**Kick-off memo: handling robot for machine tending**

Small machine shops want to load and unload their machines through three shifts without an operator. We will build a floor-standing six-axis industrial robot arm that picks parts from trays and serves a machine door. Our controller cabinet already exists. Plan for 2,000 arms a year.

**Work**
- Payload 10 kg including gripper, its centre up to 100 mm ahead of the tool face and 50 mm aside.
- Reach 1.45 m from the base's axis to the wrist centre, with a full turn about the base.
- At least 150°/s on the three arm axes and 300°/s on the three wrist axes.
- Return to a taught point within 0.1 mm.
- Average draw in a usual cycle no more than 600 W.

**Place**
- Dust and splashes to IP54, 5 to 45 °C.
- Arm mass below 300 kg; base with connectors within 550 × 750 mm.
- Existing pedestals: three M16 bolts, one in front and two behind, 395 mm along and 390 mm across. The rear two have 24 mm guide sleeves.
- Tool face to ISO 9409-1-40-4-M6.
- The cabinet supplies 230 V drives, 24 V and an RS-422 link. Four user wires and a 6 mm air line must reach the elbow.

**Safety and service**
- ISO 10218-1. Every axis holds its load without power and can be freed alone by hand from the base.
- The three arm axes need hard stops that hold at full speed; what they damage must be changeable on the pedestal.
- Positions survive two years without mains. Electronics, and whatever runs down, are changed with the arm bolted down.

**Cost**
- Factory cost of €9,000 for the arm, without cabinet.

We turn, mill, cut gears, grind round work, bend and weld sheet, and assemble. We have no gear-tooth grinder or bevel-gear machine. Suppliers offer every common casting method, forgings, extrusions, pressings, mouldings, sintered parts, heat treatment, electronics and catalogue drives.

**Design reasoning**

**What the load asks of each joint**

1. The lengths are 150 mm from axis 1 to axis 2, 700 mm for the lower arm and 600 mm for the forearm, which gives 1,450 mm. An even 650/650 split would put the payload 50 mm further from axis 3.

2. At full stretch the payload loads axis 2 with 10 × 9.81 × (0.700 + 0.600 + 0.065 + 0.100) = 144 N m. With the estimated link masses the total is about 600 N m. The same sum gives about 140 N m on axis 3. On axes 4 and 5 the payload gives 98 × 0.172 = 17 N m, and on axis 6 98 × 0.05 = 5 N m.

**Where the weight sits**

3. The lower arm stands on one side of the frame. A fork would need a second bearing and two hubs bored in line at each joint. One crossed roller bearing, 120 × 180 × 25, takes the tilting moment: the neighbouring axis's peak torque, 1.3 kN m at most, alone gives 2 × 1.3 / 0.15 = 17 kN, against a static rating of 100 kN.

4. The wrist motors sit in the elbow. At the wrist, two 1.3 kg motors would add about 2.6 × 9.81 × 0.6 = 15 N m to axes 2 and 3, and their 60 mm square bodies would thicken the fork. Belts of 60/16 teeth drive two concentric shafts through the forearm instead.

**Low play without precision reducers**

5. Six bought precision reducers would take too much of €9,000. Axes 1 to 4 get two spur stages each, in oil, with teeth hobbed and case-hardened. Axes 1 and 2 have identical trains, so those parts run at 4,000 a year.

6. Unground teeth need a way to take out play. On axes 1 to 3 each flank of the last pair leans 0.8°, and a spring pushes the pinion shaft endwise. At 1,300 N m the teeth push back with 1,300 / 0.133 × tan 0.8° = 137 N; the spring gives at least 145 N as drawn, a margin that its tolerance can use up, so each must be checked for load. On axis 4 a shim sets the taper. In the wrist, eccentric pins and sleeves set the spur meshes and shims set the bevels.

7. The last pair of axes 1 and 2 is 46 mm wide. Its flanks bear about 190 × 2.5 × √(9,770 / (46 × 30) × 1.11) = 1,330 MPa at the peak, before neighbouring teeth share the load. Half the width would give 1,880 MPa, well above the 1,500 MPa or so that case-hardened flanks endure. With a load factor of 1.3 the full width, sharing, bears 1,450 MPa, so its life must still be worked out.

**Torque and speed, axis by axis**

| Axis | Holding need | Motor × ratio | Rated / peak output | Speed |
|---|---|---|---|---|
| 1 | none when level | 6.5 × 100.8 | 620 / 1,200 N m | 180°/s |
| 2 | about 600 N m | 6.5 × 100.8 | 620 / 1,300 N m | 180°/s |
| 3 | about 140 N m | 2.9 × 79.9 | 220 / 450 N m | 185°/s |
| 4 | 17 N m | 0.95 × 54.1 | 45 / 100 N m | 385°/s |
| 5 | 17 N m | 0.64 × 45.7 | 24 / 33 N m | 400°/s |
| 6 | 5 N m | 0.64 × 49.8 | 12 / 18 N m | 460°/s |

8. Axis 1 carries 400 J at full speed, or 81 kg m². At 1,200 N m it gets there in 81 × 3.14 / 1,200 = 0.21 s, before the motor's own inertia. That acceleration puts about 0.3 kN m across axis 3, or 2 × 0.3 / 0.10 = 6 kN on its bearing, rated 42.1 kN static. Two angular contact bearings with contact lines 54 mm apart carry the forearm, and a matched pair carries the flange.

9. Each motor has a brake. On axis 2 it holds 10 × 100.8 = 1,008 N m, on axis 3 4 × 79.9 = 320 N m. Six sunk keys on the base free one brake each. They would be dead in a mains failure if only the cabinet fed them, so the arm comes with a catalogue 24 V battery unit, which is fixed at the cabinet in the line to the keys. Its 1.2 Ah feed the largest brake, at 0.6 A, for 1.2 / 0.6 = 2 h by rating.

**A full turn that still has a stop**

10. A fixed lug 24 mm wide and a 24 mm pin at 177 mm radius would cost about 48 / 177 = 16° of the turn. The pin therefore throws over a lever, which lands on a cast lug. The pin is soft C45: it bends in a crash, then drops out of the lid once its set screw is undone.

11. Axis 2 stops polyurethane ring against ring with an estimated 47 kN at 140 mm, or 6.6 kN m. Its forward range ends at 108°: past 120° the lower arm could fall on a hand at the connector box while a key frees the brake, when the controller can't hold it. The rings meet at 109.5°, and if they are crushed, their studs meet by 119.8°. Axis 3 stops on a rubber cap over a lug.

**Cables through turning joints**

12. The harness runs inside, through hollow axles with 66 and 48 mm bores and rounded nylon liners. Its wires are loose and greased, and clipped at mid-range. Over its free 230 mm, axis 1 twists them 180 / 0.23 = 780° a metre; axis 3 gives 155 / 0.19 = 820°. The screened pairs are allowed 910°. The cables of motors 1 and 2 leave the frame through glands.

13. Resolvers on the motors feed a counting board in the base. Its battery lasts 7.2 Ah / 0.25 mA = 28,800 h, over three years.

**Making at 2,000 a year**

- Base in cast iron; frame, lower arm, forearm tube, tilt body and the lids of axes 1 and 2 in ductile iron, all sand cast. Cores form the hollow rooms.
- Elbow and wrist housings in A356, sand cast, because they ride far out. The open covers, the axis 3 lid and the forearm bearing housing suit gravity dies, so they have draft, and need risers on thick bosses. Pressure-die tools are hard to repay at this volume.
- Large wheels forged in one with their axles; other gears cut from 16MnCr5 bar or slugs. Bevel teeth are milled.
- Plates laser cut, gaskets die cut, liners injection moulded.
- Bought: motors, bearings, seals, belts, pulleys, screws, connectors, junction box and the battery unit for the keys.

**Assembly and service**

1. Put the gear trains into both cases of the frame, close the lids, then fit main bearings, collars and clamp rings.
2. Screw the base to axle 1 and the lower arm to axle 2.
3. Build the upper arm aside: trains 3 and 4, forearm, wrist, belts and motors. Screw it to the lower arm.
4. Fit motors 1 and 2, harness, boards, covers and oil; calibrate.
5. With the elbow cover off and the oil of axis 4 drained, the wrist comes away whole with both drive shafts after four M8 screws and the pulleys' set screws. Battery and boards are reached through the connector box.

**Check against the brief**

- Reach: met, 1,450 mm.
- Payload: to be tested. At full stretch axis 2 needs an estimated 600 N m or so against its rated 620 N m, which is within the error of the link masses, so these must be summed from the model before release; the other axes have a clear margin.
- Speeds: met, lowest 180 and 385°/s against 150 and 300.
- Full turn: met, ±180°.
- Return within 0.1 mm: not shown. Axes 4 to 6 have no spring against play and depend on careful setting. Nor have the first stages of axes 1 to 3: on axis 1, 0.08 mm of play gives 0.08 / 78 / 8.87 × 1,450 = 0.17 mm at the wrist, so that mesh needs an adjustment.
- 600 W, IP54, 5 to 45 °C and three-shift life: to be tested, the harness first.
- Mass: met; the link estimates add up to about 268 kg against 300, so the specified 250 kg must be corrected.
- Base: met, 484 × 677 mm over the power socket, within 550 × 750.
- Pedestal (395 × 390 mm, two 24 mm seats), tool face (four M6 on 40 mm), cabinet supply and link, four user wires and 6 mm air: met.
- Holding without power: met; in the wrist, axis 5 holds least, 1.3 × 45.7 = 59 N m against 17. Release by hand: met, and the battery unit at the cabinet feeds the keys when the mains fail, so that a trapped person can be freed.
- Hard stops: missed on all three axes. ISO 10218-1: to be tested. A crash on axis 2 puts 2 × 6.6 / 0.15 = 88 kN on the axis 1 bearing, close to its 100 kN. Rollers need a static rating of about twice a shock load, so hydraulic buffers on the frame must replace the rings and hold the blow to 50 × 0.15 / 2 / 0.14 = 27 kN, or 3.75 kN m. With motor and load still pushing, the arm then runs on for 282 / (3,750 − 1,300 − 600) = 0.15 rad, or 21 mm: more than rings can give with the clamp ring 31 mm from their middle, and room for the buffers is still to be shown. By the same rule the axis 3 bearing may take 21 kN. The pin of axis 1 yields at 34 × 0.177 = 6 kN m, five times the peak torque, and puts 5 × 6 = 30 kN on it; this stop must yield at 3.75 / 0.177 = 21 kN. With the motor still pushing, that takes 400 / (3,750 − 1,200) = 0.16 rad, or 28 mm, over which the pin would bend clear of the lever, so a buffer must take the blow here too. The stop of axis 3 puts 25 + 2 × 25 × 0.03 / 0.10 = 40 kN on the axis 3 bearing, so a softer one must hold the blow to 21 / 1.6 = 13 kN.
- Stop parts changeable on the pedestal: met for the pin of axis 1, the two rings on the lid of axis 2 and the cap of axis 3. Missed for the ring on the lower arm: its stud sits 26 mm deep with only 16 mm free in front of its head, so the arm must come off first. The buffers must meet bare steel there, and come off with the arm in place. To be tested for the lever of axis 1, which a crash may dent.
- Position memory: met by calculation, over three years against two.
- Battery and boards changed in place: met.
- €9,000: not costed; parts and hours must be priced before release. Own gear trains, unground teeth, shared parts and low-cost casting tools serve it.

One risk remains at the connector box. If a key is held while the stretched arm falls from upright, it can bring 600 × 1.33 = 800 J to the stop of axis 2, against 282 J at full speed. The buffer at that end must halt this short of 120° too, and how is still to be worked out. If the arm falls backward, it brings 600 × 1.03 = 620 J to the rear stop, and the buffer there must halt that as well.

The model below doesn't have the buffers yet, nor the softer stops of axes 1 and 3, nor the adjustment of axis 1's first mesh. I hold its release for them.

design.py (build123d, millimetres) builds the pieces and their assembly, and ends with product, the parts list, where each made piece names the folder of its shop programs. Its other words: bodies: what moves as one, the first standing still; joins: how the copies of a body hold; joints: a tree, each at 0 in the pose drawn; couples: gears, screws, belts and cables; followers: pushed along until they touch; springs: their two ends; order: each copy with the way it comes from, and how far; show: about six seconds of the product at work; stands: false if it is held, hung or bolted down; mounted: what a wall, door or bench holds; pushed: stays until it is moved on; yearly: how many are made in a year; spec: the ratings, loads, sizes and flows of such a product; drives: what moves each axis; tools: tool points with their payload; harnesses: wires and cables with their ends, holds and runs, cut to length; tolerances: datums, sizes and fits that matter, by piece. Part 1 of 5:

FILE: design.py
"""Six-axis industrial arm, 1.45 m reach, 10 kg payload. Each link is drawn in its own frame: X forward, Y to the robot's left, Z up."""
import functools
import math
from collections import namedtuple

from build123d import *


# An outline is a loop of circles (u, v, r), anticlockwise, joined by tangents; a negative r is a hollow corner.
# A round piece is its steps (d, from, to) or cones (d, from, to, d at the far end), outside and inside, and its chamfer.
Round = namedtuple("Round", "outside inside edge", defaults=((), 0.5))
Gear = namedtuple("Gear", "module teeth shift start end wedge play", defaults=(0, 0))
Bevel = namedtuple("Bevel", "module teeth mate face")
Cut = namedtuple("Cut", "kind name side level spots d depth")
Key = namedtuple("Key", "width length shaft at")
Motor = namedtuple("Motor", "square length spigot circle hole flange shaft reach")


def polar(r, angle, centre=(0, 0)):
    return centre[0] + r * math.cos(math.radians(angle)), centre[1] + r * math.sin(math.radians(angle))


def heading(a, b):
    return math.degrees(math.atan2(b[1] - a[1], b[0] - a[0]))


def circle_of(d, count, first=0, centre=(0, 0)):
    return [polar(d / 2, first + 360 * k / count, centre) for k in range(count)]


def between(a, ra, b, rb, hand=1):
    """The place that lies ra from a and rb from b."""
    span = math.dist(a, b)
    return polar(ra, heading(a, b) + hand * math.degrees(math.acos((ra ** 2 + span ** 2 - rb ** 2) / (2 * ra * span))), a)


def corners(*points):
    """The outline of a polygon (u, v, corner radius)."""
    loop = []
    for a, p, b in zip(points[-1:] + points[:-1], points, points[1:] + points[:1]):
        turn = (heading(p, b) - heading(a, p) + 180) % 360 - 180
        r = math.copysign(p[2], turn)
        loop.append((*polar(r / math.cos(math.radians(turn / 2)), heading(a, p) + 90 + turn / 2, p), r))
    return loop


def oblong(u0, u1, v0, v1, r):
    return corners((u0, v0, r), (u1, v0, r), (u1, v1, r), (u0, v1, r))


def disc(d, at=(0, 0)):
    return [(*at, d / 2)]


def grown(outline, by):
    return [(u, v, r + by) for u, v, r in outline]


def shifted(outline, by):
    return [(u + by[0], v + by[1], *r) for u, v, *r in outline]


def arcs(outline):
    """Each circle of an outline, with the directions of the outward normal where the outline joins and leaves it."""
    normals = [heading(a, b) - math.degrees(math.acos((a[2] - b[2]) / math.dist(a[:2], b[:2]))) for a, b in zip(outline, outline[1:] + outline[:1])]
    return [(c, a, a + (b - a) % 360 - 360 * (c[2] < 0)) for c, a, b in zip(outline, normals[-1:] + normals[:-1], normals)]


def spaced(outline, count, first=0.5):
    """Places at even steps along an outline, in whole millimetres."""
    line = [polar(c[2], a + (b - a) * k / 24, c) for c, a, b in arcs(outline) for k in range(25)]
    spans = list(zip(line, line[1:] + line[:1]))
    step = sum(math.dist(*span) for span in spans) / count
    places, ahead = [], first * step
    for a, b in spans:
        while ahead < math.dist(a, b):
            places.append(tuple(round(v) for v in polar(ahead, heading(a, b), a)))
            ahead += step
        ahead -= math.dist(a, b)
    return places


def bevel_point(gear, height, scale=1.0):
    """(r, z) of a point that stands height above the pitch cone, at the heel or scaled toward the apex, which is the origin."""
    angle = math.atan2(gear.teeth, gear.mate)
    return scale * (gear.module * gear.teeth / 2 + height * math.cos(angle)), scale * (gear.module * gear.mate / 2 - height * math.sin(angle))


def bevel_shift(gear):
    return math.copysign(0.25, gear.mate - gear.teeth)


def bevel_scale(gear):
    return 1 - gear.face / (gear.module * math.hypot(gear.teeth, gear.mate) / 2)


def bevel_rim(gear):
    """(r, z) of the blank's corners: under the root at the toe, and the tips at toe and heel."""
    return [bevel_point(gear, gear.module * (bevel_shift(gear) + h), s) for h, s in ((-1.7, bevel_scale(gear)), (1, bevel_scale(gear)), (1, 1))]


def bevel_toe(gear):
    """A pinion's front is flat, and a wheel's is dished."""
    return bevel_rim(gear)[gear.teeth < gear.mate][1]


def bevel_back(gear):
    return gear.module * (gear.mate / 2 + (0.5 if gear.teeth < gear.mate else 2.5))


def bevel_blank(gear, behind, inside=()):
    """The turned blank; behind: the steps (d, to) that follow the teeth."""
    floor, toe, heel = bevel_rim(gear)
    levels = [bevel_back(gear), *(to for _, to in behind)]
    head = [(2 * toe[0], toe[1], heel[1], 2 * heel[0]), (2 * heel[0], heel[1], levels[0], 2 * heel[0])]
    dish = [(2 * toe[0] - 0.6, toe[1], floor[1], 2 * floor[0])] * (gear.teeth > gear.mate)
    return Round(head + [(d, start, to) for start, (d, to) in zip(levels, behind)], dish + list(inside), 0.3)


def apart(a, b):
    return a.module * (a.teeth + b.teeth) / 2


def thinning(gear, z):
    """What is taken off a tooth's thickness at that level. Each flank of a wedge tooth leans by the gear's wedge angle."""
    if not gear.wedge:
        return gear.play or BACKLASH
    return (gear.play or WEDGE_PLAY) - (2 * z - gear.start - gear.end) * math.tan(math.radians(gear.wedge))


def stub(gear, z):
    """Modules by which the tips of a wedge pinion are lower at that end, if it is the thin one."""
    return WEDGE_TIP * (gear.shift > 0 and gear.wedge * (2 * z - gear.start - gear.end) < 0)


def tips(gear):
    """The step of a blank that carries these teeth."""
    near, far = (gear.module * (gear.teeth + 2 + 2 * gear.shift - 2 * stub(gear, z)) for z in (gear.start, gear.end))
    return near, gear.start, gear.end, far


def face(name, side, level, outline, stock=5):
    """A machined face at that level, with the casting's stock above it."""
    return Cut("face", name, side, level + stock * int(side[0] + "1"), outline, 0, stock)


def spot(name, side, level, spots, d, stock=5):
    return Cut("pocket", name, side, level + stock * int(side[0] + "1"), spots, d, stock)


def zero_mark(side, level, at):
    """A drill's point; the marks on both sides of a joint stand in line at its zero."""
    return Cut("drill", "zero mark", side, level, [at], 2.5, 1)


bore, pocket, drill, tap, ream = (functools.partial(Cut, kind) for kind in ("bore", "pocket", "drill", "tap", "ream"))
CENTRE = [(0, 0)]

# ---------------------------------------------------------------- axes
SHOULDER = (150, 486.5)
LOWER_ARM, FOREARM, FLANGE = 700, 600, 65
POSE = (-150, 36, -20, 100, -55, 0)
# Past 120 the lower arm could fall on a hand at the connector box; axis 2 ends so early that even the bare studs of its stop meet before that
RANGES = ((-180, 180), (-90, 108), (-245, 65), (-200, 200), (-115, 115), (-400, 400))
SPEEDS = (180, 180, 185, 385, 400, 460)
OUTPUT_1, OUTPUT_2, OUTPUT_3 = 129, -153, -125  # the faces at which the links meet: Z of axis 1, Y of axes 2 and 3

# ---------------------------------------------------------------- shop standards
STOCK = 3  # on cast faces that are machined
EDGE_BREAK = 0.35  # the mill breaks the cut edges of the castings by so much; they are drawn square
PRESS = 0.03  # interference of pressed hubs and shanks
SEAT = 0.01  # interference of pressed bearing rings
CUP = 0.02  # a drawn cup is so much over its size until it is pressed in
CUP_SEATS = {26: 25.99, 21: 20.98}  # the upper limits of N6 in iron and of R6 in aluminium
SLIP = 0.04  # play of pilots
BOND = 0.02  # play of a miniature bearing, whose thin rings are set with retaining compound
NIP = 0.6  # the nose ring stands so far off the tilt body, and bears on the flange's bearings, which together may be 0.5 under their width
SHRINK_FIT = 0.06  # interference of the axles' collars, the first wheels of axes 1 to 3, and the stops
SHIM = 0.5  # as drawn; the fitter picks the thickness that clamps or preloads the bearing, or sets a bevel gear on its cone
BACKLASH, BEVEL_BACKLASH = 0.04, 0.05  # off each tooth, for growth and run-out in the quench; shims and eccentrics take out what is left at the tightest spot
WEDGE, WEDGE_4, WEDGE_TIP, WEDGE_PLAY = 0.8, 1, 0.25, 0.005  # degrees a flank, on axes 1 to 3 and on axis 4; modules by which the pinion's tips fall toward their thin end; oil film
BEVEL_CUTTER = 1.191  # the end mill that forms the roots of the bevel gears
PITCH = {3: 0.5, 4: 0.7, 5: 0.8, 6: 1, 8: 1.25, 10: 1.5, 16: 1.5}  # M16 is the fine thread of plugs and glands
CLEAR = {3: 3.4, 4: 4.5, 5: 5.5, 6: 6.6, 8: 9, 10: 11}
CAP_HEAD = {3: (5.5, 2.5), 4: (7, 3), 5: (8.5, 4), 6: (10, 5), 8: (13, 6), 10: (16, 8)}  # ISO 4762: head, key
BUTTON_HEAD = {4: (7.6, 2.2, 2.5), 6: (10.5, 3.3, 4)}  # ISO 7380: head, height, key
WASHER = (4.3, 9, 0.8)  # ISO 7089 M4
KEY_DEPTH = {4: (2.5, 1.8), 6: (3.5, 2.8)}  # DIN 6885: in the shaft, in the hub

# ---------------------------------------------------------------- motors
BIG_MOTOR = Motor(100, 210, 80, 115, 9, 12, 24, 20)
ELBOW_MOTOR = Motor(80, 139, 60, 90, 6.6, 8, 19, 12)
WRIST_MOTOR = Motor(60, 108, 50, 70, 5.5, 7, 8, 36)
ROLL_MOTOR = WRIST_MOTOR._replace(spigot=30, hole=4.5, shaft=16, reach=4)
SPIGOT, O_RING_GAP = 3, 1.6
ROLL_SPIGOT, O_RING_GROOVE = 8, (3.3, 6)  # motor 4 carries its O-ring on its spigot
POWER_CABLE, SIGNAL_CABLE, USER_CABLE, SIGNAL_PAIR = 7.6, 4.3, 4.8, 2.2
MOTOR_PLUGS = {"Micro-Fit 2x3": (9.9, 7.2, 6), "DF11 2x4": (10.2, 5.2, 4.5)}  # power and resolver of a small motor: neither enters the other's socket
OUTLETS = ((60, 44, 128), (60, 44, 180))  # where power and resolver cable leave a big motor

# ---------------------------------------------------------------- gear trains of axes 1 to 3
# Levels run from the output face into the gear case. The last pair's teeth taper, and a coil spring in the pinion shaft wedges them together.
# The pinion floats 3 each way, which takes up 0.08 of play or 0.11 of centre distance. Over that way the spring gives 145 to 194 N (elbow: 81 to 111 N),
# and at the peak torque the teeth push back with 137 N (77 N). The flanks of the last pair then bear 1270 MPa (1280 MPa), or 1450 MPa (1460 MPa)
# with a load factor of 1.3
Spring = namedtuple("Spring", "wire coils free fitted")
Train = namedtuple("Train", "wheel pinion first motor_pinion web bearing outer_seal inner_seal needle spring shaft_end key cable_bore "
                            "bolts ring_bolts ring_d joint ceiling motor_face shank")
# web: the radii and the depth of the forged recess on both sides of the large wheel
MAIN = Train(wheel=Gear(2, 133, -0.4, 53.5, 99.5, -WEDGE), pinion=Gear(2, 15, 0.4, 50, 103, WEDGE), first=Gear(1.25, 125, -0.4, 103, 119),
             motor_pinion=Gear(1.25, 11, 0.4, 100, 122), web=(79, 116, 15), bearing=(120, 180, 25), outer_seal=(140, 170, 12), inner_seal=(80, 100, 10),
             needle=(20, 26, 16), spring=Spring(1.8, 29, 89, 68), shaft_end=142.5, key=Key(6, 14, 22, 111), cable_bore=66,
             bolts=(10, 94, 10), ring_bolts=(8, 198, 16), ring_d=218, joint=52, ceiling=124, motor_face=157, shank=(16, 137, 155))
ELBOW = Train(wheel=Gear(1.5, 109, -0.4, 39, 74, -WEDGE), pinion=Gear(1.5, 15, 0.4, 35.5, 77.5, WEDGE), first=Gear(1, 121, -0.4, 77.5, 88.5),
              motor_pinion=Gear(1, 11, 0.4, 74.5, 91.5), web=(56, 69, 11), bearing=(80, 120, 16), outer_seal=(90, 110, 12), inner_seal=(60, 80, 8),
              needle=(15, 21, 12), spring=Spring(1.5, 20, 62, 43), shaft_end=124, key=Key(4, 8, 18, 83), cable_bore=48,
              bolts=(8, 64, 8), ring_bolts=(5, 133, 8), ring_d=146, joint=38, ceiling=92.5, motor_face=113, shank=(11, 101, 115))
PILOT, COLLAR, RING_FACE, HUB_FACE = 5, 18, 2, 15
AXLE_GRIP = {10: 22, 8: 15}
# Two liners with round lips are set in each hollow axle with elastic adhesive, one from either end, so that the harness touches no metal there
LINER_WALL, LINER_NECK, LINER_LIP, LINER_PLAY, LINER_DRAFT = 2.2, 7.5, 5.5, 0.45, (0.6, 1.1)  # draft outside and inside
FLOAT, FLOAT_ROOM, SPRING_D, SPRING_BORE = 3, 3.5, 9.5, 10
THRUST, THRUST_SEAT = (8, 19, 7), 2
PLUNGER_STEM, PLUNGER_HEAD = 7, 1.5
PLUNGER = Round([(SPRING_BORE - 0.1, -PLUNGER_STEM, FLOAT), (14, FLOAT, FLOAT + PLUNGER_HEAD), (THRUST[0] - SLIP, FLOAT + PLUNGER_HEAD, FLOAT + PLUNGER_HEAD + 3)], edge=0.3)


def thrust_floor(t):
    return t.shaft_end + FLOAT + PLUNGER_HEAD + THRUST[2]


def spring_floor(t):
    return t.shaft_end - PLUNGER_STEM - t.spring.fitted


def needle_foot(t):
    """Where the lid's needle bearing starts."""
    return t.pinion.start - FLOAT_ROOM - t.needle[2]


def shaft_foot(t):
    return needle_foot(t) + 1 - FLOAT


def axle(t):
    """A cone on its tail leads it through the inner seal."""
    seat, tail, end = COLLAR + t.bearing[2], t.inner_seal[0], axle_end(t)
    return Round([(t.bearing[0] + SEAT, -PILOT, seat), (t.outer_seal[0], seat, t.wheel.start), tips(t.wheel), (tail, t.wheel.end, end - 6), (tail, end - 6, end, tail - 4.5)],
                 [(t.cable_bore, -PILOT, end)], 1)


def axle_cuts(t):
    m, d, count = t.bolts
    return [tap("output screws", "-Z", -PILOT, circle_of(d, count), m, 2 * m + 2)]


def axle_end(t):
    return t.ceiling + t.inner_seal[2] + 3


def axle_seat(t):
    """Where the heads of the axle's screws bear."""
    return -PILOT - AXLE_GRIP[t.bolts[0]]


def liner_seat(t, side, output, at):
    return bore("liner", side, output + axle_seat(t), [at], t.cable_bore, AXLE_GRIP[t.bolts[0]] + 1)


def collar(t):
    return Round([(t.outer_seal[0], SHIM, COLLAR)], [(t.bearing[0] + SEAT - SHRINK_FIT, SHIM, COLLAR)], 1)


def bearing_ring(t):
    """It is screwed tight on the lid, and nips the outer race through a shim."""
    return Round([(t.ring_d, RING_FACE, HUB_FACE), (t.bearing[1] - 0.2, HUB_FACE, COLLAR - SHIM)],
                 [(t.outer_seal[0] + 4, RING_FACE, RING_FACE + 2), (t.outer_seal[1], RING_FACE + 2, COLLAR - SHIM)])


def ring_cuts(t):
    m, d, count = t.ring_bolts
    return [pocket("screw heads", "-Z", RING_FACE, circle_of(d, count), CAP_HEAD[m][0] + 1, m + 0.5),
            drill("screw holes", "-Z", RING_FACE, circle_of(d, count), CLEAR[m], HUB_FACE - RING_FACE + 0.5)]


def pinion_shaft(t):
    return Round([(t.needle[0], shaft_foot(t), t.pinion.start), tips(t.pinion), (t.key.shaft + SHRINK_FIT, t.pinion.end, t.first.end), (t.needle[0], t.first.end, t.shaft_end)], edge=0.3)


def spring_bore(t):
    return pocket("spring", "+Z", t.shaft_end, CENTRE, SPRING_BORE, t.shaft_end - spring_floor(t))


def first_wheel(t):
    return Round([tips(t.first)], [(t.key.shaft, t.first.start, t.first.end)])


def motor_pinion(t):
    """A cone leads from the roots of the teeth to the shank, which is pressed into the H6 bore of the motor's shaft."""
    gear, (d, start, end) = t.motor_pinion, t.shank
    root = gear.module * (gear.teeth - 2.5 + 2 * gear.shift) - 0.1
    return Round([tips(gear), (root, gear.end, start, d), (d + PRESS, start, end)], edge=0.3)


def case_cuts(t, side, output, centre, shaft, motor, m, screw):
    """What a gear case takes of its train."""
    back = "+" + side[1]
    return [bore("inner seal", side, output + t.ceiling - 1, [centre], t.inner_seal[1], t.inner_seal[2] + 1),
            pocket("axle clearance", side, output + t.ceiling, [centre], t.inner_seal[0] + 8, 19),
            bore("needle bearing", side, output + t.ceiling - 1, [shaft], CUP_SEATS[t.needle[1]], t.needle[2] + 2),
            pocket("plunger room", side, output + t.ceiling, [shaft], max(THRUST[1] + 1, t.needle[0] + 2), thrust_floor(t) - THRUST_SEAT - t.ceiling),
            Cut("seat", "thrust washer", side, output + thrust_floor(t) - THRUST_SEAT, [shaft], THRUST[1] - SEAT, THRUST_SEAT),
            face("motor face", back, output + t.motor_face, oblong(motor[0] - m.square / 2 - 2, motor[0] + m.square / 2 + 2, motor[1] - m.square / 2 - 2, motor[1] + m.square / 2 + 2, 11), 7),
            bore("motor spigot", back, output + t.motor_face, [motor], m.spigot, SPIGOT + O_RING_GAP),
            pocket("pinion clearance", back, output + t.motor_face, [motor], m.shaft + 10, t.motor_face - t.ceiling + 1),
            tap("motor screws", back, output + t.motor_face, circle_of(m.circle, 4, 45, motor), screw, 2 * screw + 2)]


def lid_cuts(t, side, output, centre, shaft, outline, screws, m, grip, dowels, dish=None):
    """What a gear case's lid takes of its train; dish: the outline of a floor that is sunk below the joint face."""
    back, (ring_m, ring_d, count), rim = "+" + side[1], t.ring_bolts, output + t.joint + DISH_DEPTH * bool(dish)
    return [face("joint face", back, rim, grown(outline, 3)),
            *([face("dish", back, output + t.joint, dish, DISH_DEPTH)] if dish else []),
            pocket("pinion clearance", back, output + t.joint, [shaft], tips(t.pinion)[0] + 2, t.joint - t.pinion.start + FLOAT_ROOM),
            bore("needle bearing", back, output + t.pinion.start - FLOAT_ROOM, [shaft], CUP_SEATS[t.needle[1]], t.pinion.start - shaft_foot(t)),
            drill("rim screws", back, rim, screws, CLEAR[m], grip + 8),
            ream("dowels", back, rim, dowels, DOWEL[0], 7),
            spot("hub face", side, output + HUB_FACE, [centre], t.ring_d + 10),
            bore("main bearing", side, output + HUB_FACE, [centre], t.bearing[1], COLLAR + t.bearing[2] - HUB_FACE),
            pocket("axle clearance", side, output + HUB_FACE, [centre], t.bearing[1] - 14, t.joint - HUB_FACE + 0.4),
            tap("bearing ring screws", side, output + HUB_FACE, circle_of(ring_d, count, 0, centre), ring_m, 2 * ring_m + 3),
            spot("screw seats", side, rim - grip, screws, CAP_HEAD[m][0] + 2, 7 + 10 * bool(dish))]


DOWEL, DISH_DEPTH = (6, 16), 13
JOINT_1 = OUTPUT_1 + MAIN.joint + DISH_DEPTH
MOTOR_1 = (-175, 0)
SHAFT_1 = between((0, 0), apart(MAIN.wheel, MAIN.pinion), MOTOR_1, apart(MAIN.first, MAIN.motor_pinion), -1)
TRAIN_2_SLANT = -69.5
SHAFT_2 = polar(apart(MAIN.wheel, MAIN.pinion), TRAIN_2_SLANT, SHOULDER)
MOTOR_2 = polar(apart(MAIN.first, MAIN.motor_pinion), TRAIN_2_SLANT, SHAFT_2)
MOTOR_3 = (-68, -64)
SHAFT_3 = between((0, 0), apart(ELBOW.wheel, ELBOW.pinion), MOTOR_3, apart(ELBOW.first, ELBOW.motor_pinion), -1)

# ---------------------------------------------------------------- end stops
OVERRUN = 1.5  # degrees past the end of a range
GAUGE_PIN = 8  # the calibration pins, which the fitter brings
# Axis 1 brings 400 J at full speed: its pin yields at 34 kN, bends by 25 degrees and is then changed.
# Its thick shank slides in the lid, and drops into the base's niche when the set screw is undone
STOP_PIN_AT, STOP_PIN_SEAT, STOP_PIN_D, STOP_SHANK, STOP_PIN_BOSS = (-65, 165), 162, 24, (35, 28), 68
STOP_PIN = Round([(STOP_SHANK[0] - SLIP, -STOP_SHANK[1], -2), (STOP_PIN_D + 6, -2, 1, STOP_PIN_D), (STOP_PIN_D, 1, 32.5)], edge=1)
STOP_SCREW, STOP_SCREW_AT = (8, 16), (STOP_PIN_AT[0], STOP_PIN_SEAT + 9)
STOP_SCREW_HEAD = STOP_PIN_AT[1] + STOP_PIN.outside[0][0] / 2 + STOP_SCREW[1]
# The pin throws a lever over, so that axis 1 makes a full turn. The lever lands on a lug of the base right behind the pin,
# so that the blow passes across it and not through its pivot
LEVER_HEADING = heading(STOP_PIN_AT, (0, 0))
LEVER_PIVOT = tuple(round(v, 1) for v in polar(128, LEVER_HEADING))
LEVER_LENGTH, LEVER_HALF, LEVER_T, LEVER_SEAT, LEVER_PIN_SEAT, LUG_TOP = 60, 14, 12.7, 127, (16, 20), 140
LEVER = [(0, 0, LEVER_HALF), (LEVER_LENGTH, 0, LEVER_HALF)]
LEVER_PIN = Round([(LEVER_PIN_SEAT[0] + PRESS, -LEVER_PIN_SEAT[1], LEVER_T + 0.5), (24, LEVER_T + 0.5, LEVER_T + 3.5)])
PIN_AT_END = polar(math.hypot(*STOP_PIN_AT), LEVER_HEADING + OVERRUN)
LEVER_SWING = round(heading(LEVER_PIVOT, PIN_AT_END) - LEVER_HEADING + math.degrees(math.asin((LEVER_HALF + STOP_PIN_D / 2) / math.dist(LEVER_PIVOT, PIN_AT_END))), 1)
BASE_LUGS = [corners(*[(*polar(r, LEVER_HEADING + hand * angle), 4) for r, angle in ((116, 8.5), (132, 7.2), (161, 12.8), (161, 28), (116, 32))][::hand]) for hand in (1, -1)]
# Axis 2 brings 282 J. A stud with a polyurethane ring on the lower arm meets a like one on the lid, with 47 kN or 6.6 kN m:
# 8.3 kN on the worst screw of the bearing ring of axis 1 (proof load 21 kN), and 88 kN on that bearing, which is too much: its static rating of 100 kN allows a shock of about 50 kN, so hydraulic buffers must replace the rings
SHOULDER_DAMPER, STOP_DEPTH = (50, 25, 20), 26  # outside, bore, height
STOP_STUD = Round([(SHOULDER_DAMPER[1] + SHRINK_FIT, -STOP_DEPTH, SHOULDER_DAMPER[2]), (30, SHOULDER_DAMPER[2], SHOULDER_DAMPER[2] + 2.5)], edge=1)
STRIKER, DAMPER_SEAT_2 = (140, -26), -132  # radius, and degrees from the lower arm's middle toward +X
STRIKER_AT, STRIKER_SEAT = tuple(round(v, 1) for v in polar(STRIKER[0], 90 - STRIKER[1])), DAMPER_SEAT_2 - SHOULDER_DAMPER[2]
STRIKER_ROOM = math.degrees(2 * math.asin(SHOULDER_DAMPER[0] / 2 / STRIKER[0])) + OVERRUN
DAMPERS_2 = [tuple(round(v, 1) for v in polar(STRIKER[0], 90 - STRIKER[1] - end - hand * STRIKER_ROOM, SHOULDER)) for end, hand in zip(RANGES[1], (-1, 1))]
# Axis 3 brings 50 J and 25 kN. A rib of the lower arm (90 MPa) meets a rubber cap on a lug of the lid (60 MPa); the cap's two screws take none of the blow
STOP_RIB, STOP_RIB_HALF, STOP_RIB_TOP = (79, 132), 13, -119  # from and to this radius
DAMPER_SPAN, DAMPER_H, DAMPER_WALL, DAMPER_SKIN, DAMPER_RIM = (82, 128), 22, 12, 3, -117
DAMPER_SEAT_3, DAMPER_SCREWS = DAMPER_RIM - DAMPER_H + DAMPER_SKIN, [(108, -9), (108, 9)]
STOP_ANGLE_3 = 180 - (RANGES[2][1] - RANGES[2][0]) / 2 - OVERRUN


def puller_thread(shape):
    return tap("puller", "+Z", shape.outside[-1][2], CENTRE, 8, 12)


def lever_sweep(length, half):
    return [(*LEVER_PIVOT, half), *[(*polar(length, LEVER_HEADING + hand * LEVER_SWING, LEVER_PIVOT), half) for hand in (-1, 1)]]


def stop_wedge(side, end):
    """An outline whose flanks lie along the rib's at both stops of axis 3, set back by that much at its sides and ends."""
    half = lambda x: x * math.tan(math.radians(STOP_ANGLE_3)) - (STOP_RIB_HALF + side) / math.cos(math.radians(STOP_ANGLE_3))
    near, far = DAMPER_SPAN[0] + end, DAMPER_SPAN[1] - end
    return corners((near, -half(near), 3), (far, -half(far), 3), (far, half(far), 3), (near, half(near), 3))


# ---------------------------------------------------------------- base
BASE_D, BASE_TOP, BASE_CEILING, BASE_SKIRT = 400, 124, 113, 3
FEET, FOOT_D, FOOT_H, FOOT_PAD = [(235, 0), (-160, 195), (-160, -195)], 94, 38, 56
PANEL_X, BOX_HALF, BOX_LOW, BOX_TOP, BOX_HEEL = -361, 114, 54, 164, -300
PANEL, PANEL_OPENING, PANEL_T = oblong(-103, 103, 60, 156, 8), oblong(-87, 87, 76, 140, 8), 4.76
PANEL_SCREWS = [(y, z) for y in (-95, 0, 95) for z in (68, 148)]
POWER_AT, POWER_CUTOUT, POWER_HOLES = (-33, 108), (82, 35), (103, 32)  # heavy-duty housing, size 16B
POWER_SCREWS = [(POWER_AT[0] + u * POWER_HOLES[0] / 2, POWER_AT[1] + v * POWER_HOLES[1] / 2) for u in (-1, 1) for v in (-1, 1)]
SIGNAL_AT, USER_AT, AIR_AT = (42, 92), (42, 124), (71, 92)
BASE_OPENING = [(0, 0, 160), (-190, 118, -40), (-258, 58, 20), (-258, -58, 20), (-190, -118, -40)]
PLATE_SEAT, PLATE_T, GASKET = 7.5, 1.9, 1
PLATE_SCREWS = spaced(grown(BASE_OPENING, 9), 12)
# The measuring board hangs under a lid on the connector box. Battery, earth screw and the harness's bracket are reached through it, with the robot bolted down
HATCH, HATCH_OPENING, HATCH_SEAT, HATCH_T = oblong(-359, -217, -109, 109, 8), oblong(-341, -235, -90, 90, 6), BOX_TOP - STOCK, 3.04
HATCH_SCREWS = [(x, hand * y) for x, y in ((-350, 45), (-326, 100), (-250, 100), (-226, 45)) for hand in (-1, 1)]
POST_X, POST_SEAT, STRAP_T = -293, 48, 4.76
BATTERY_POST, BATTERY_SEAT, EARTH_POST = (POST_X, 61), 56, (POST_X, -76)
STRAP_SCREWS, BASE_CLIP = [(POST_X, -10), (POST_X, -36)], (-108, -23)
POST_TAPS = [tap("battery clip screw", "+Z", BATTERY_SEAT, [BATTERY_POST], 6, 13), tap("earth and bracket screws", "+Z", POST_SEAT, [EARTH_POST, *STRAP_SCREWS], 6, 14)]
BOARD_X, BOARD_HALF, BOARD_T, STANDOFF = -288, 50, 1.6, 12
Board = namedtuple("Board", "at half holes")
MEASURING = Board(-24, 63, [(u, v) for u in (-45, 45) for v in (-58, 0, 58)])
BRAKING = Board(111, 23, [(u, v) for u in (-45, 45) for v in (-18, 18)])
STANDOFFS = [(BOARD_X + u, MEASURING.at + v) for u, v in MEASURING.holes]
# One key frees one brake. The keys lie in the side of the connector box, 60 below all that turns with the frame,
# and below their plate's face, so that only a fingertip presses one
BRAKE_KEYS, BRAKE_KEY, KEY_MAT_T = [(15 * (k - 2.5), 0) for k in range(6)], (11.5, 2), 1.5
KEY_MAT, KEY_PLATE_LINE, KEY_WINDOW = oblong(-48, 48, -11, 11, 3), oblong(-69, 69, -42, 42, 8), oblong(-53, 53, -26, 26, 5)
KEYS_AT, KEY_SEAT, KEY_SCREWS = (BOARD_X, BRAKING.at), BOX_HALF + 4, [(u, v) for u in (-61, 0, 61) for v in (-34, 34)]
KEY_TAPS = tap("key plate screws", "+Y", KEY_SEAT, shifted(KEY_SCREWS, KEYS_AT), 6, 10)
NICHE, NICHE_FLOOR = oblong(-35, 35, 150, 260, 20), 96
# At the zero of axis 1 the stop pin touches a calibration pin in this hole
GAUGE_1 = between((0, 0), math.hypot(*STOP_PIN_AT), STOP_PIN_AT, (STOP_PIN_D + GAUGE_PIN) / 2, -1)
FLOOR_HOLE = 18.5
BASE_CUTS = [
    face("feet", "-Z", 0, disc(600), STOCK + 1),
    face("bottom plate seat", "-Z", PLATE_SEAT, grown(BASE_OPENING, 17.5), PLATE_SEAT - BASE_SKIRT + 1),
    drill("floor bolts, M16", "-Z", 0, FEET, FLOOR_HOLE, FOOT_H + 4),
    ream("guide sleeves", "-Z", 0, FEET[1:], 24, 10),
    tap("bottom plate screws", "-Z", PLATE_SEAT, PLATE_SCREWS, 6, 21),
    spot("axle screw seats", "-Z", OUTPUT_1 + axle_seat(MAIN), CENTRE, 116, 8),
    liner_seat(MAIN, "-Z", OUTPUT_1, (0, 0)),
    spot("hub face", "+Z", OUTPUT_1, CENTRE, 190),
    bore("axle pilot", "+Z", OUTPUT_1, CENTRE, MAIN.bearing[0] + SLIP, PILOT),
    drill("axle screws", "+Z", OUTPUT_1, circle_of(*MAIN.bolts[1:]), CLEAR[10], 30),
    spot("floor bolt seats", "+Z", FOOT_H, FEET, 42),
    face("lever seat and lugs", "+Z", LEVER_SEAT, lever_sweep(LEVER_LENGTH + 6, LEVER_HALF), LUG_TOP - LEVER_SEAT + 2),
    ream("lever pin", "+Z", LEVER_SEAT, [LEVER_PIVOT], *LEVER_PIN_SEAT),
    ream("calibration pin", "+Z", BASE_TOP + 2, [GAUGE_1], GAUGE_PIN, 12),
    face("board lid seat", "+Z", HATCH_SEAT, grown(HATCH, 22), STOCK + 1),
    tap("board lid screws", "+Z", HATCH_SEAT, HATCH_SCREWS, 6, 10),
    spot("earth seat", "+Z", POST_SEAT, [EARTH_POST], 20),
    face("key plate seat", "+Z", KEYS_AT[1] - 45, oblong(KEYS_AT[0] - 82, KEYS_AT[0] + 82, KEY_SEAT, KEY_SEAT + 21, 10), 90),
    face("panel seat", "-X", PANEL_X, oblong(-130, 130, 30, 180, 12)),
    tap("panel screws", "-X", PANEL_X, PANEL_SCREWS, 6, 13)]

# ---------------------------------------------------------------- frame
FRAME_PARTING = -78
DECK = [(0, 0, 161), (135, -72, 28), (120, 112, 39), (0, 75, 156), (-152, 152, 81), (-210, -72, 28)]
DECK_TOP, CASE_FACE, RIM = 266, -20, 20
CASE_2 = [(*SHOULDER, 162), (*SHAFT_2, 104), (246, 282, 65)]
EYE_AT, EYE_D, EYE_FACES = (-9, 589), 40, (-86, -68)
EYE = [(*EYE_AT, 37), (22, 500, 28), (70, 598, 30)]
MARK_LUG = [(62, 650, 13), (58, 610, 16), (125, 628, 20)]
GAUGE_2, GAUGE_2_ANGLE = (-50, 176), -12  # at this angle of axis 2 a calibration pin passes through the lug into the lower arm
GAUGE_LUG = polar(math.hypot(*GAUGE_2), heading((0, 0), GAUGE_2) - GAUGE_2_ANGLE, SHOULDER)
PLINTH = oblong(-231, 148, 240, 291, 10)
MOTOR_2_PAD = [(*SHAFT_2, 30), *oblong(MOTOR_2[0] - 56, MOTOR_2[0] + 56, MOTOR_2[1] - 53, MOTOR_2[1] + 56, 14)[:3]]
HOOD_ROOT = [(-76, 278, 20), (133, 278, 20), (168, 345, -14), (*SHOULDER, 99), (-50, 372, 44)]
HOOD = [(-66, 310, 22), (124, 310, 22), (160, 354, -14), (150, 484, 82), (-48, 368, 40)]
HOOD_FACE, HOOD_BACK, HOOD_FLOOR, GLAND_SEAT = 91, -14, 268, -82
HOOD_SLOPE, RATING_PLATE, CALIBRATION_PLATE = 42, (4, 72, 2, 74), (92, 162, 14, 70)  # degrees; up the slope, and along Y
GLAND_ROOM = corners((-83, HOOD_FLOOR, 10), (138, HOOD_FLOOR, 10), (22, 385, 20), (-12, 452, 10), (-83, 385, 20))
GLANDS = [(-64, 330), (-30, 400), (42, 326), (20, 352)]
FRAME_POST, FRAME_POST_SEAT = (-23, 316), -14.5
HOOD_SCREWS = [(199, 538), (100, 537), (17, 465), (-54, 403), (-75, 301), (55, 297), (133, 301), (139, 367), (201, 432)]
HOOD_BOSSES, HOOD_HUB, HOOD_T = [(191, 513), (99, 511), (147, 431)], (0, 322), 8
LID_T, LID_GRIP, LID_HUB = 12.5, 11, 222
LID_1_SCREWS, LID_1_DOWELS = spaced(grown(DECK, -9), 14, 0.25), spaced(grown(DECK, -9), 2, 0.75 / 7)
LID_2_SCREWS, LID_2_DOWELS = spaced(grown(CASE_2, -10), 14, 0.97), spaced(grown(CASE_2, -10), 2, 1.25 / 7)
LID_2_RIBS, LID_2_RIB_H = [[(*polar(r, angle, SHOULDER), 4.5) for r in (105, 153)] for angle in (168, 192)], 5
FILLER_1, FILLER_1_SEAT = (MOTOR_1[0], -68), 288  # above the first wheel, so that both stages run in oil
OIL_1, OIL_1_SEAT, DRAIN_1, OIL_2 = (0, 216), 231, (-165, 170), [(266, 537), (256, 262)]
SUMP = (-118, 120)
DISH = [(0, 0, 138), (*SUMP, 16), (*SHAFT_1, 24)]  # lid 1 is sunk under the last pair of gears, and has a second plug there
DRAINS_1 = [(JOINT_1, DRAIN_1), (JOINT_1 - DISH_DEPTH, SUMP)]
FRAME_CUTS = [
    face("lid 1 face", "-Z", JOINT_1, grown(DECK, 3)),
    tap("lid 1 screws", "-Z", JOINT_1, LID_1_SCREWS, 6, 16),
    ream("lid 1 dowels", "-Z", JOINT_1, LID_1_DOWELS, DOWEL[0], 10),
    *case_cuts(MAIN, "-Z", OUTPUT_1, (0, 0), SHAFT_1, MOTOR_1, BIG_MOTOR, 8),
    spot("filler seat", "+Z", FILLER_1_SEAT, [FILLER_1], 24),
    tap("filler", "+Z", FILLER_1_SEAT, [FILLER_1], 16, FILLER_1_SEAT - OUTPUT_1 - MAIN.ceiling + 3),
    face("lid 2 face", "-Y", OUTPUT_2 + MAIN.joint, grown(CASE_2, 2.5), 20),
    tap("lid 2 screws", "-Y", OUTPUT_2 + MAIN.joint, LID_2_SCREWS, 6, 16),
    ream("lid 2 dowels", "-Y", OUTPUT_2 + MAIN.joint, LID_2_DOWELS, DOWEL[0], 10),
    *case_cuts(MAIN, "-Y", OUTPUT_2, SHOULDER, SHAFT_2, MOTOR_2, BIG_MOTOR, 8),
    pocket("lifting eye", "-Y", EYE_FACES[0] - 1, [EYE_AT], EYE_D, 20),
    ream("calibration pin", "-Y", EYE_FACES[0] - 2, [GAUGE_LUG], GAUGE_PIN, 28),
    spot("gland seats", "-Y", GLAND_SEAT, GLANDS, 25),
    tap("glands", "-Y", GLAND_SEAT, GLANDS, 16, 16),
    face("cover face", "+Y", HOOD_FACE, grown(HOOD, 3)),
    tap("cover screws", "+Y", HOOD_FACE, HOOD_SCREWS, 6, 12),
    spot("clip post", "+Y", FRAME_POST_SEAT, [FRAME_POST], 20),
    tap("clip screw", "+Y", FRAME_POST_SEAT, [FRAME_POST], 6, 13),
    spot("oil plug seat", "+Y", OIL_1_SEAT, [OIL_1], 24),
    tap("oil plug", "+Y", OIL_1_SEAT, [OIL_1], 16, 25)]
LID_1_CUTS = [
    *lid_cuts(MAIN, "-Z", OUTPUT_1, (0, 0), SHAFT_1, DECK, LID_1_SCREWS, 6, LID_GRIP, LID_1_DOWELS, DISH),
    spot("stop pin seat", "-Z", STOP_PIN_SEAT, [STOP_PIN_AT], STOP_PIN_BOSS + 2),
    bore("stop pin", "-Z", STOP_PIN_SEAT, [STOP_PIN_AT], *STOP_SHANK),
    *[cut for level, at in DRAINS_1 for cut in (spot("drain plug seats", "-Z", level - LID_GRIP, [at], 24), tap("drain plugs", "+Z", level, [at], 16, 17))]]
STOP_SCREW_TAP = tap("set screw of the stop pin", "+Y", STOP_SCREW_HEAD + 2, [STOP_SCREW_AT], STOP_SCREW[0], STOP_SCREW[1] + 5)
LID_2_CUTS = [
    *lid_cuts(MAIN, "-Y", OUTPUT_2, SHOULDER, SHAFT_2, CASE_2, LID_2_SCREWS, 6, LID_GRIP, LID_2_DOWELS),
    spot("damper seats", "-Y", DAMPER_SEAT_2, DAMPERS_2, 56),
    bore("stop studs", "-Y", DAMPER_SEAT_2, DAMPERS_2, SHOULDER_DAMPER[1], STOP_DEPTH),
    spot("oil plug seats", "-Y", OUTPUT_2 + MAIN.joint - LID_GRIP, OIL_2, 24),
    tap("oil plugs", "+Y", OUTPUT_2 + MAIN.joint, OIL_2, 16, 17)]
HOOD_CUTS = [
    face("joint face", "-Y", 0, grown(HOOD, 3)),
    drill("screw holes", "-Y", 0, HOOD_SCREWS, CLEAR[6], HOOD_T + 1),
    spot("screw seats", "+Y", HOOD_T - 1, HOOD_SCREWS, 12, 3),
    tap("equipment holes", "+Y", HOOD_T + 9, HOOD_BOSSES, 8, 10)]

# ---------------------------------------------------------------- lower arm
ARM = [(0, 0, 90), (137, 602, -80), (0, LOWER_ARM, 71), (-137, 602, -80)]
ARM_PARTING, ARM_INSIDE, ARM_OUTSIDE, ARM_WALL = -193, -159, (-249, -211), 7
ARM_PANEL = corners((-58, 150, 14), (58, 150, 14), (39, 560, 14), (-39, 560, 14))
ELBOW_AT, ARM_PORT = (0, LOWER_ARM), (0, 341)
CAP, PORT_CAP, CAP_SEATS, PORT_SEAT = (120, 12), (62, 8), (-253, -215), -158
ARM_BOSSES, ARM_BOSS_H = [(x, z) for z in (268, 424) for x in (-39, 39)], 7
ARM_PAD_D, ARM_PAD_H = 18, 3  # a pad inside the wall behind each boss keeps its hole blind
ARM_MARKS = [(GAUGE_2, 28, 18), ((-38, 203), 18, 8), ((41, 194), 20, 7)]  # place, diameter, height
ARM_POST, ARM_EARTH, ARM_POST_SEAT = (16, ARM_PORT[1] + 8), (16, ARM_PORT[1] - 8), -211


def arm_outside(z):
    return ARM_OUTSIDE[0] + (ARM_OUTSIDE[1] - ARM_OUTSIDE[0]) * z / LOWER_ARM


ARM_CUTS = [
    *[cut for t, at, output, cap in ((MAIN, (0, 0), OUTPUT_2, CAP_SEATS[0]), (ELBOW, ELBOW_AT, OUTPUT_3, CAP_SEATS[1])) for cut in (
        spot("hub face", "+Y", output, [at], t.bearing[1] // 2 + 82),
        bore("axle pilot", "+Y", output, [at], t.bearing[0] + SLIP, PILOT),
        spot("cap face", "-Y", cap, [at], 150),
        bore("cap seat", "-Y", cap, [at], CAP[0], CAP[1]),
        spot("axle screw seats", "-Y", output + axle_seat(t), [at], t.bolts[1] + 18),
        liner_seat(t, "-Y", output, at),
        drill("axle screws", "+Y", output, circle_of(*t.bolts[1:], 0, at), CLEAR[t.bolts[0]], PILOT + AXLE_GRIP[t.bolts[0]] + 4))],
    ream("calibration pin", "+Y", ARM_INSIDE - 3 + ARM_MARKS[0][2], [GAUGE_2], GAUGE_PIN, 14),
    spot("damper seat", "+Y", STRIKER_SEAT, [STRIKER_AT], 56),
    bore("stop stud", "+Y", STRIKER_SEAT, [STRIKER_AT], SHOULDER_DAMPER[1], STOP_DEPTH),
    spot("port face", "+Y", PORT_SEAT, [ARM_PORT], 82),
    bore("port", "+Y", PORT_SEAT, [ARM_PORT], *PORT_CAP),
    spot("clip post", "+Y", ARM_POST_SEAT, [ARM_POST, ARM_EARTH], 18),
    tap("clip and earth screws", "+Y", ARM_POST_SEAT, [ARM_POST, ARM_EARTH], 6, 12),
    *[tap("equipment holes", "-Y", round(arm_outside(at[1])) - ARM_BOSS_H, [at], 8, 9) for at in ARM_BOSSES]]
ARM_ZERO = zero_mark("+Z", LOWER_ARM + 66.5, (0, OUTPUT_3 - 5))

# ---------------------------------------------------------------- axis 4, levels along the forearm from axis 3
# The last pair's teeth taper. Drawn with 0.08 of play; each millimetre of the shims between wheel and tube, 1 to 5 thick, changes it by 0.035
WHEEL_4, PINION_4, WHEEL_4_SHIM = Gear(1.25, 84, -0.4, 169, 184, WEDGE_4, BACKLASH), Gear(1.25, 12, 0.4, 166, 187, -WEDGE_4, BACKLASH), (52, 65, 3)
FIRST_4 = Gear(1, 85, -0.4, 156, 165)
ROLL_BACK, ROLL_FLOOR, ROLL_JOINT, NOSE_END, MOTOR_4_FACE = 140, 154, 190, 232, 138
MOTOR_4, MOTOR_4_TURN = (18, -82), 3  # the motor is turned so that its screws stay clear of the pinion shaft's bearing
SHAFT_4 = between((0, 0), apart(WHEEL_4, PINION_4), MOTOR_4, apart(FIRST_4, ELBOW.motor_pinion))
KEY_4 = Key(4, 8, 12, 161)
BEARINGS = {"6810": (50, 65, 7), "6804": (20, 32, 7), "6803": (17, 26, 5), "6000": (10, 26, 8), "6700": (10, 15, 4), "608": (8, 22, 7), "MR106": (6, 10, 3)}
TUBE_BEARING = (60, 78, 10)  # a pair back to back, whose lines of contact spread to 54 apart
TUBE_BEARINGS, TUBE_SEAL = (ROLL_JOINT, 212), (70, 90, 10)
# The outer drive shaft crosses the oil room between a seal in the back wall and one in the tube's neck
REAR_SEAL, SHAFT_SEAL, NECK_SEAL_FLOOR = (19, 30, 5), (22, 32, 7), ROLL_JOINT + 17
SHAFT_4_BEARING = BEARINGS["6000"]
# The front journal is g6, and slides into its bearing as the case is closed
SHAFT_4_SHAPE = Round([(10 + SEAT, ROLL_FLOOR - SHAFT_4_BEARING[2], ROLL_FLOOR), (KEY_4.shaft + PRESS, ROLL_FLOOR, PINION_4.start), tips(PINION_4),
                       (12.5, PINION_4.end, ROLL_JOINT - 0.3), (10 - SEAT, ROLL_JOINT - 0.3, ROLL_JOINT + SHAFT_4_BEARING[2])], edge=0.3)
FIRST_4_SHAPE = Round([tips(FIRST_4), (24, FIRST_4.end, PINION_4.start)], [(KEY_4.shaft, FIRST_4.start, PINION_4.start)], 0.3)
TUBE_BORE, WRIST_PILOT, WRIST_JOINT = 34, 76, -132
WHEEL_4_FACE = ROLL_JOINT - WHEEL_4_SHIM[2]
WHEEL_4_SHAPE = Round([tips(WHEEL_4), (66, WHEEL_4.end, WHEEL_4_FACE), (TUBE_BORE - SEAT, WHEEL_4_FACE, ROLL_JOINT + 6)], [(24, WHEEL_4.start, ROLL_JOINT + 6)])
WHEEL_4_SCREWS, WHEEL_4_SEAT = circle_of(47, 8), 175
WHEEL_4_CUTS = [pocket("screw heads", "-Z", WHEEL_4.start, WHEEL_4_SCREWS, 9.5, WHEEL_4_SEAT - WHEEL_4.start),
                drill("screw holes", "-Z", WHEEL_4.start, WHEEL_4_SCREWS, CLEAR[5], 24)]
TUBE_END, TUBE_NECK = FOREARM + WRIST_JOINT, 37.5
TUBE_SKIN = [(52, NOSE_END - 1), (46.5, 434), (57, 450), (57, TUBE_END + STOCK)]
TUBE_CORE = [(13, ROLL_JOINT - STOCK), (13, 244), (41, 256), (36, 430), (34, 445), (34, TUBE_END + STOCK)]
TUBE_SHOULDER = TUBE_BEARINGS[1] + TUBE_BEARING[2] + SHIM
TUBE_JOURNAL = [(TUBE_BEARING[0] + SEAT, ROLL_JOINT, TUBE_SHOULDER), (TUBE_SEAL[0], TUBE_SHOULDER, NOSE_END + 2)]
TUBE_BORES = [(TUBE_BORE, ROLL_JOINT, ROLL_JOINT + 9), (WRIST_PILOT, TUBE_END - 8, TUBE_END)]
WRIST_SCREWS = circle_of(94, 4, 45)
NECK_SEAL_SEAT = bore("drive shaft seal", "-Z", TUBE_BORES[0][2], CENTRE, SHAFT_SEAL[1], NECK_SEAL_FLOOR - TUBE_BORES[0][2])
TUBE_CUTS = [tap("wheel screws", "-Z", ROLL_JOINT, WHEEL_4_SCREWS, 5, 14), tap("wrist screws", "+Z", TUBE_END, WRIST_SCREWS, 8, 13), zero_mark("+Y", TUBE_SKIN[0][0], (0, NOSE_END + 6))]

# ---------------------------------------------------------------- belts and drive shafts of axes 5 and 6
BELT_PITCH, BELT_TEETH, BELT_W, PULLEY_TEETH, BELT_SPAN = 3, 82, 9, (16, 60), 62.43
PULLEY_HUB, PULLEY_FLANGE, PULLEY_FACE = 7.5, 1.2, 10.3
SET_SCREW = dict(zip(PULLEY_TEETH, (3, 4)))  # two in each hub hold over three times the peak torque
BELT_5, BELT_6 = 122, 107.8  # the belts' middles
MOTOR_5, MOTOR_6 = polar(BELT_SPAN, -19.5), polar(BELT_SPAN, 41)
BRACKET_T, BRACKET_BEND, BRACKET_X, BRACKET_END, BRACKET_TOP, BRACKET_Z = 4.76, 5, 87.2, 133, 89, (-50, 70.5)
BRACKET_PAD = oblong(BRACKET_X - 1, BRACKET_END + 3, BRACKET_Z[0] - 3, BRACKET_Z[1] + 3, 9)
BRACKET_SCREWS, BRACKET_SEAT, BRACKET_NOTCH = [(122, -41), (122, 56)], -27, (-12, 32)

# ---------------------------------------------------------------- elbow
ELBOW_PARTING, ELBOW_FACE, COVER_SIDE, COVER_WALL = -36, -26, 102, 4.5
ELBOW_LINE = corners((-128, -127, 26), (146, -121, 26), (ROLL_JOINT + STOCK, -66, 8), (ROLL_JOINT + STOCK, 65, 8), (10, 114, 800), (-143, 105, 14), (-208, -12, 170))
ELBOW_SIDE = corners((-120, -100, 40), (75, -113, 60), (ROLL_JOINT + STOCK, -30, 8), (ROLL_JOINT + STOCK, 44, 8), (20, 113, 500), (-141, 103, 14), (-204, -5, 140))

ELBOW_LID = corners((-120, -100, 40), (75, -113, 60), (186, -35, 8), (186, 47, 8), (20, 113, 500), (-141, 103, 14), (-204, -5, 140))
COVER_LINE = corners((-128, -127, 26), (190, -120, 26), (190, 66, 26), (10, 114, 800), (-143, 105, 14), (-208, -12, 170))
COVER_CROWN = corners((-124, -123, 26), (190, -116, 26), (190, 57, 26), (10, 96, 700), (-146, 80, 24), (-198, -18, 140))
COVER_BEAD, COVER_GAP = 4, 2.5  # the cover's foam, free and squeezed; it takes up the housing's faces, which are left as cast
COVER_RIM, COVER_FRONT = ELBOW_FACE + COVER_GAP, ROLL_BACK - COVER_GAP
COVER_SCREWS = [(-132, 92), (-10, 95), (72, 84), (-166, -14), (-137, -95), (8, -113)]
BULGE, BULGE_SIDE = oblong(MOTOR_3[0] - 52, MOTOR_3[0] + 52, MOTOR_3[1] - 52, MOTOR_3[1] + 52, 14), 135
PLUG_HUMP, PLUG_HUMP_SIDE = oblong(-114, -64, -40, 4, 12), 126
RECESS, RECESS_FLOOR, SOCKET_SEAT = [(-38, 38, 27), (-120, 33, 23)], 93, 91.5
USER_PORTS = [(-42, 38), (-80, 38), (-121, 33)]
USER_BOX, USER_BOX_AT, USER_BOX_SEAT, USER_LID = (122, 62), (70, -36), 108, 12
USER_BOX_SCREWS, USER_LID_SCREWS = circle_of(100, 4, 45), circle_of(150, 4, 45)
BOX_PLATE_LINE, BOX_PLATE_T = oblong(-9, 133, -100, 43, 6), 4.76
USER_BOSSES, USER_REST = [(122, 34), (1, 34), (1, -86)], (122, -86)
USER_GLANDS, TERMINALS, TERMINALS_AT = (("+Y", (-10, 36)), ("-Y", (-25, 36))), (34, 20, 30), (-14, 0)
TERMINAL_SCREWS = circle_of(TERMINALS[0] + 10, 2, 0, TERMINALS_AT)
GEAR_ROOM_3 = [(0, 0, 88.5), (*SHAFT_3, 65), (*MOTOR_3, 17)]
NOSE = [(0, 0, 70), (*MOTOR_4, 30), (*SHAFT_4, 59)]
ROLL_ROOM = grown(NOSE, -13)
ROLL_CASE = ([(-27, -110, 10), (80, -95, 22), (80, 46, 22), (-27, 68, 10)], [(*MOTOR_4, 31), (*SHAFT_4, 60), (24, 16, 43), (-10, 40, 30)])
LID_3_T, LID_3_GRIP, LID_3_HUB, LID_3_BOSS_FACE, LID_3_BOSSES = 16.5, 15, 150, -108, [(-129, 35), (-129, -31), (-134, 84)]
LID_3_SCREWS = [(-12, -96), (46, -85), (89, -37), (89, 37), (40, 88), (-28, 92), (-98, 72), (-156, 33), (-158, -29), (-120, -71), (-70, -89)]
LID_3_DOWELS, OIL_3, LID_3_MARK = [(-112, 88), (88, -66)], (-78, 48), (0, 80)
NOSE_SCREWS, NOSE_DOWELS, NOSE_SEAT = spaced(grown(NOSE, -6.5), 8), spaced(grown(NOSE, -6.5), 2, 0.25), 200
OIL_4_SEAT = NOSE_SEAT + 2  # the arm is turned up to fill, and down to drain
ELBOW_PAD, ELBOW_PAD_FACE = disc(42, (122, -97)), -82
ELBOW_POST, ELBOW_POST_SEAT = (-62, 52), 6
ELBOW_CUTS = [
    face("lid face", "-Y", OUTPUT_3 + ELBOW.joint, grown(ELBOW_LINE, 5)),
    tap("lid screws", "-Y", OUTPUT_3 + ELBOW.joint, LID_3_SCREWS, 5, 12),
    ream("lid dowels", "-Y", OUTPUT_3 + ELBOW.joint, LID_3_DOWELS, DOWEL[0], 10),
    face("gear room ceiling", "-Y", OUTPUT_3 + ELBOW.ceiling, grown(GEAR_ROOM_3, -2)),
    face("bracket seat", "+Y", BRACKET_SEAT, grown(BRACKET_PAD, 1), STOCK + 1),
    *case_cuts(ELBOW, "-Y", OUTPUT_3, (0, 0), SHAFT_3, MOTOR_3, ELBOW_MOTOR, 6),
    tap("cover and bracket screws", "+Y", ELBOW_FACE, COVER_SCREWS + BRACKET_SCREWS, 6, 14),
    spot("clip post", "+Y", ELBOW_POST_SEAT, [ELBOW_POST], 30),
    tap("clip screw", "+Y", ELBOW_POST_SEAT, [ELBOW_POST], 6, 13),
    face("nose face", "+X", ROLL_JOINT, oblong(-95, 120, -130, 90, 12)),
    tap("nose screws", "+X", ROLL_JOINT, NOSE_SCREWS, 5, 12),
    ream("nose dowels", "+X", ROLL_JOINT, NOSE_DOWELS, DOWEL[0], 10),
    face("gear room of axis 4", "+X", ROLL_FLOOR, ROLL_ROOM, ROLL_JOINT - ROLL_FLOOR),
    bore("drive shaft bearing", "+X", ROLL_FLOOR + 1, CENTRE, 32 - SEAT, 8),
    Cut("seat", "drive shaft seal", "+X", ROLL_FLOOR - 7, CENTRE, REAR_SEAL[1], 5.5),
    pocket("drive shaft clearance", "+X", ROLL_FLOOR, CENTRE, 24, 17),
    bore("pinion shaft bearing", "+X", ROLL_FLOOR + 1, [SHAFT_4], SHAFT_4_BEARING[1] - SEAT, SHAFT_4_BEARING[2] + 1),
    pocket("pinion shaft clearance", "+X", ROLL_FLOOR, [SHAFT_4], 20, SHAFT_4_BEARING[2] + 1),
    bore("motor 4 spigot", "+X", ROLL_FLOOR + 1, [MOTOR_4], ROLL_MOTOR.spigot, 21),
    face("motor 4 face", "-Z", MOTOR_4[1] + 32, oblong(MOTOR_4_FACE - 21, MOTOR_4_FACE, MOTOR_4[0] - 42, MOTOR_4[0] + 44, 10), 66)]
MOTOR_4_TAPS = tap("motor 4 screws", "-X", MOTOR_4_FACE, circle_of(ROLL_MOTOR.circle, 4, 45 - MOTOR_4_TURN, MOTOR_4), 4, 11)
MOTOR_4_LEAD_IN = Cut("countersink", "lead-in for the O-ring", "-X", MOTOR_4_FACE, [MOTOR_4], ROLL_MOTOR.spigot + 2, 2)
LID_3_CUTS = [
    *lid_cuts(ELBOW, "-Y", OUTPUT_3, (0, 0), SHAFT_3, ELBOW_LID, LID_3_SCREWS, 5, LID_3_GRIP, LID_3_DOWELS),
    tap("damper screws", "-Y", DAMPER_SEAT_3, DAMPER_SCREWS, 4, 10),
    zero_mark("-Y", LID_3_BOSS_FACE, LID_3_MARK),
    tap("equipment holes", "-Y", LID_3_BOSS_FACE, LID_3_BOSSES, 8, 12),
    spot("oil plug seat", "-Y", OUTPUT_3 + ELBOW.joint - LID_3_GRIP, [OIL_3], 24),
    tap("oil plug", "+Y", OUTPUT_3 + ELBOW.joint, [OIL_3], 16, 21)]
COVER_GRIP = 8
COVER_CUTS = [
    face("joint face", "-Y", COVER_RIM, grown(COVER_LINE, 4)),
    face("front edge", "+X", COVER_FRONT, oblong(-45, 125, -140, 100, 12), 6.5),
    spot("sprue", "-Y", RECESS_FLOOR - 2 * COVER_WALL + 0.5, USER_PORTS[1:2], 20, 120),
    drill("screw holes", "-Y", COVER_RIM, COVER_SCREWS, CLEAR[6], COVER_GRIP + 1),
    spot("socket seats", "+Y", SOCKET_SEAT, USER_PORTS, 26, 2),
    tap("sockets", "+Y", SOCKET_SEAT, USER_PORTS, 16, 11),
    spot("equipment seats", "+Y", USER_BOX_SEAT, [*USER_BOSSES, USER_REST], 26, 4),
    tap("equipment holes", "+Y", USER_BOX_SEAT, USER_BOSSES, 6, 13)]
NOSE_CUTS = [
    face("joint face", "-X", ROLL_JOINT, grown(NOSE, 3)),
    bore("rear tube bearing", "-X", ROLL_JOINT, CENTRE, 78 - SEAT, 10),
    pocket("between the bearings", "-X", ROLL_JOINT, CENTRE, 73, 23),
    bore("pinion shaft bearing", "-X", ROLL_JOINT, [SHAFT_4], SHAFT_4_BEARING[1] - SEAT, SHAFT_4_BEARING[2]),
    pocket("pinion shaft clearance", "-X", ROLL_JOINT, [SHAFT_4], 20, SHAFT_4_BEARING[2] + 1),
    drill("screw holes", "-X", ROLL_JOINT, NOSE_SCREWS, CLEAR[5], 12),
    ream("dowels", "-X", ROLL_JOINT, NOSE_DOWELS, DOWEL[0], 7),
    tap("oil plug", "-X", ROLL_JOINT, [MOTOR_4], 16, 19),
    spot("oil plug seat", "+X", OIL_4_SEAT, [MOTOR_4], 24),
    spot("front face", "+X", NOSE_END, CENTRE, 120),
    bore("tube seal", "+X", NOSE_END, CENTRE, TUBE_SEAL[1], TUBE_SEAL[2]),
    bore("front tube bearing", "+X", NOSE_END - TUBE_SEAL[2], CENTRE, 78 - SEAT, 10),
    spot("screw seats", "+X", NOSE_SEAT, NOSE_SCREWS, 13, 34)]
NOSE_ZERO = zero_mark("+Z", 56.7, (NOSE_END - 4, 0))

# ---------------------------------------------------------------- wrist, about its centre; levels of the cheeks run outward along axis 5
CHEEK_R, SLOT_HALF, SLOT_BACK, CHEEK_FLOOR, CHEEK_FACE, CHEEK_COVER_T = 48, 33, -60, 42, 55, 6
CROSS_PINION, IDLER, TILT_WHEEL = Gear(1, 13, 0.3, 44, CHEEK_FACE - SHIM), Gear(1, 34, -0.3, 44, 54), Gear(1, 72, 0.3, 44, 54)
CROSS_AT = (-75, 0)
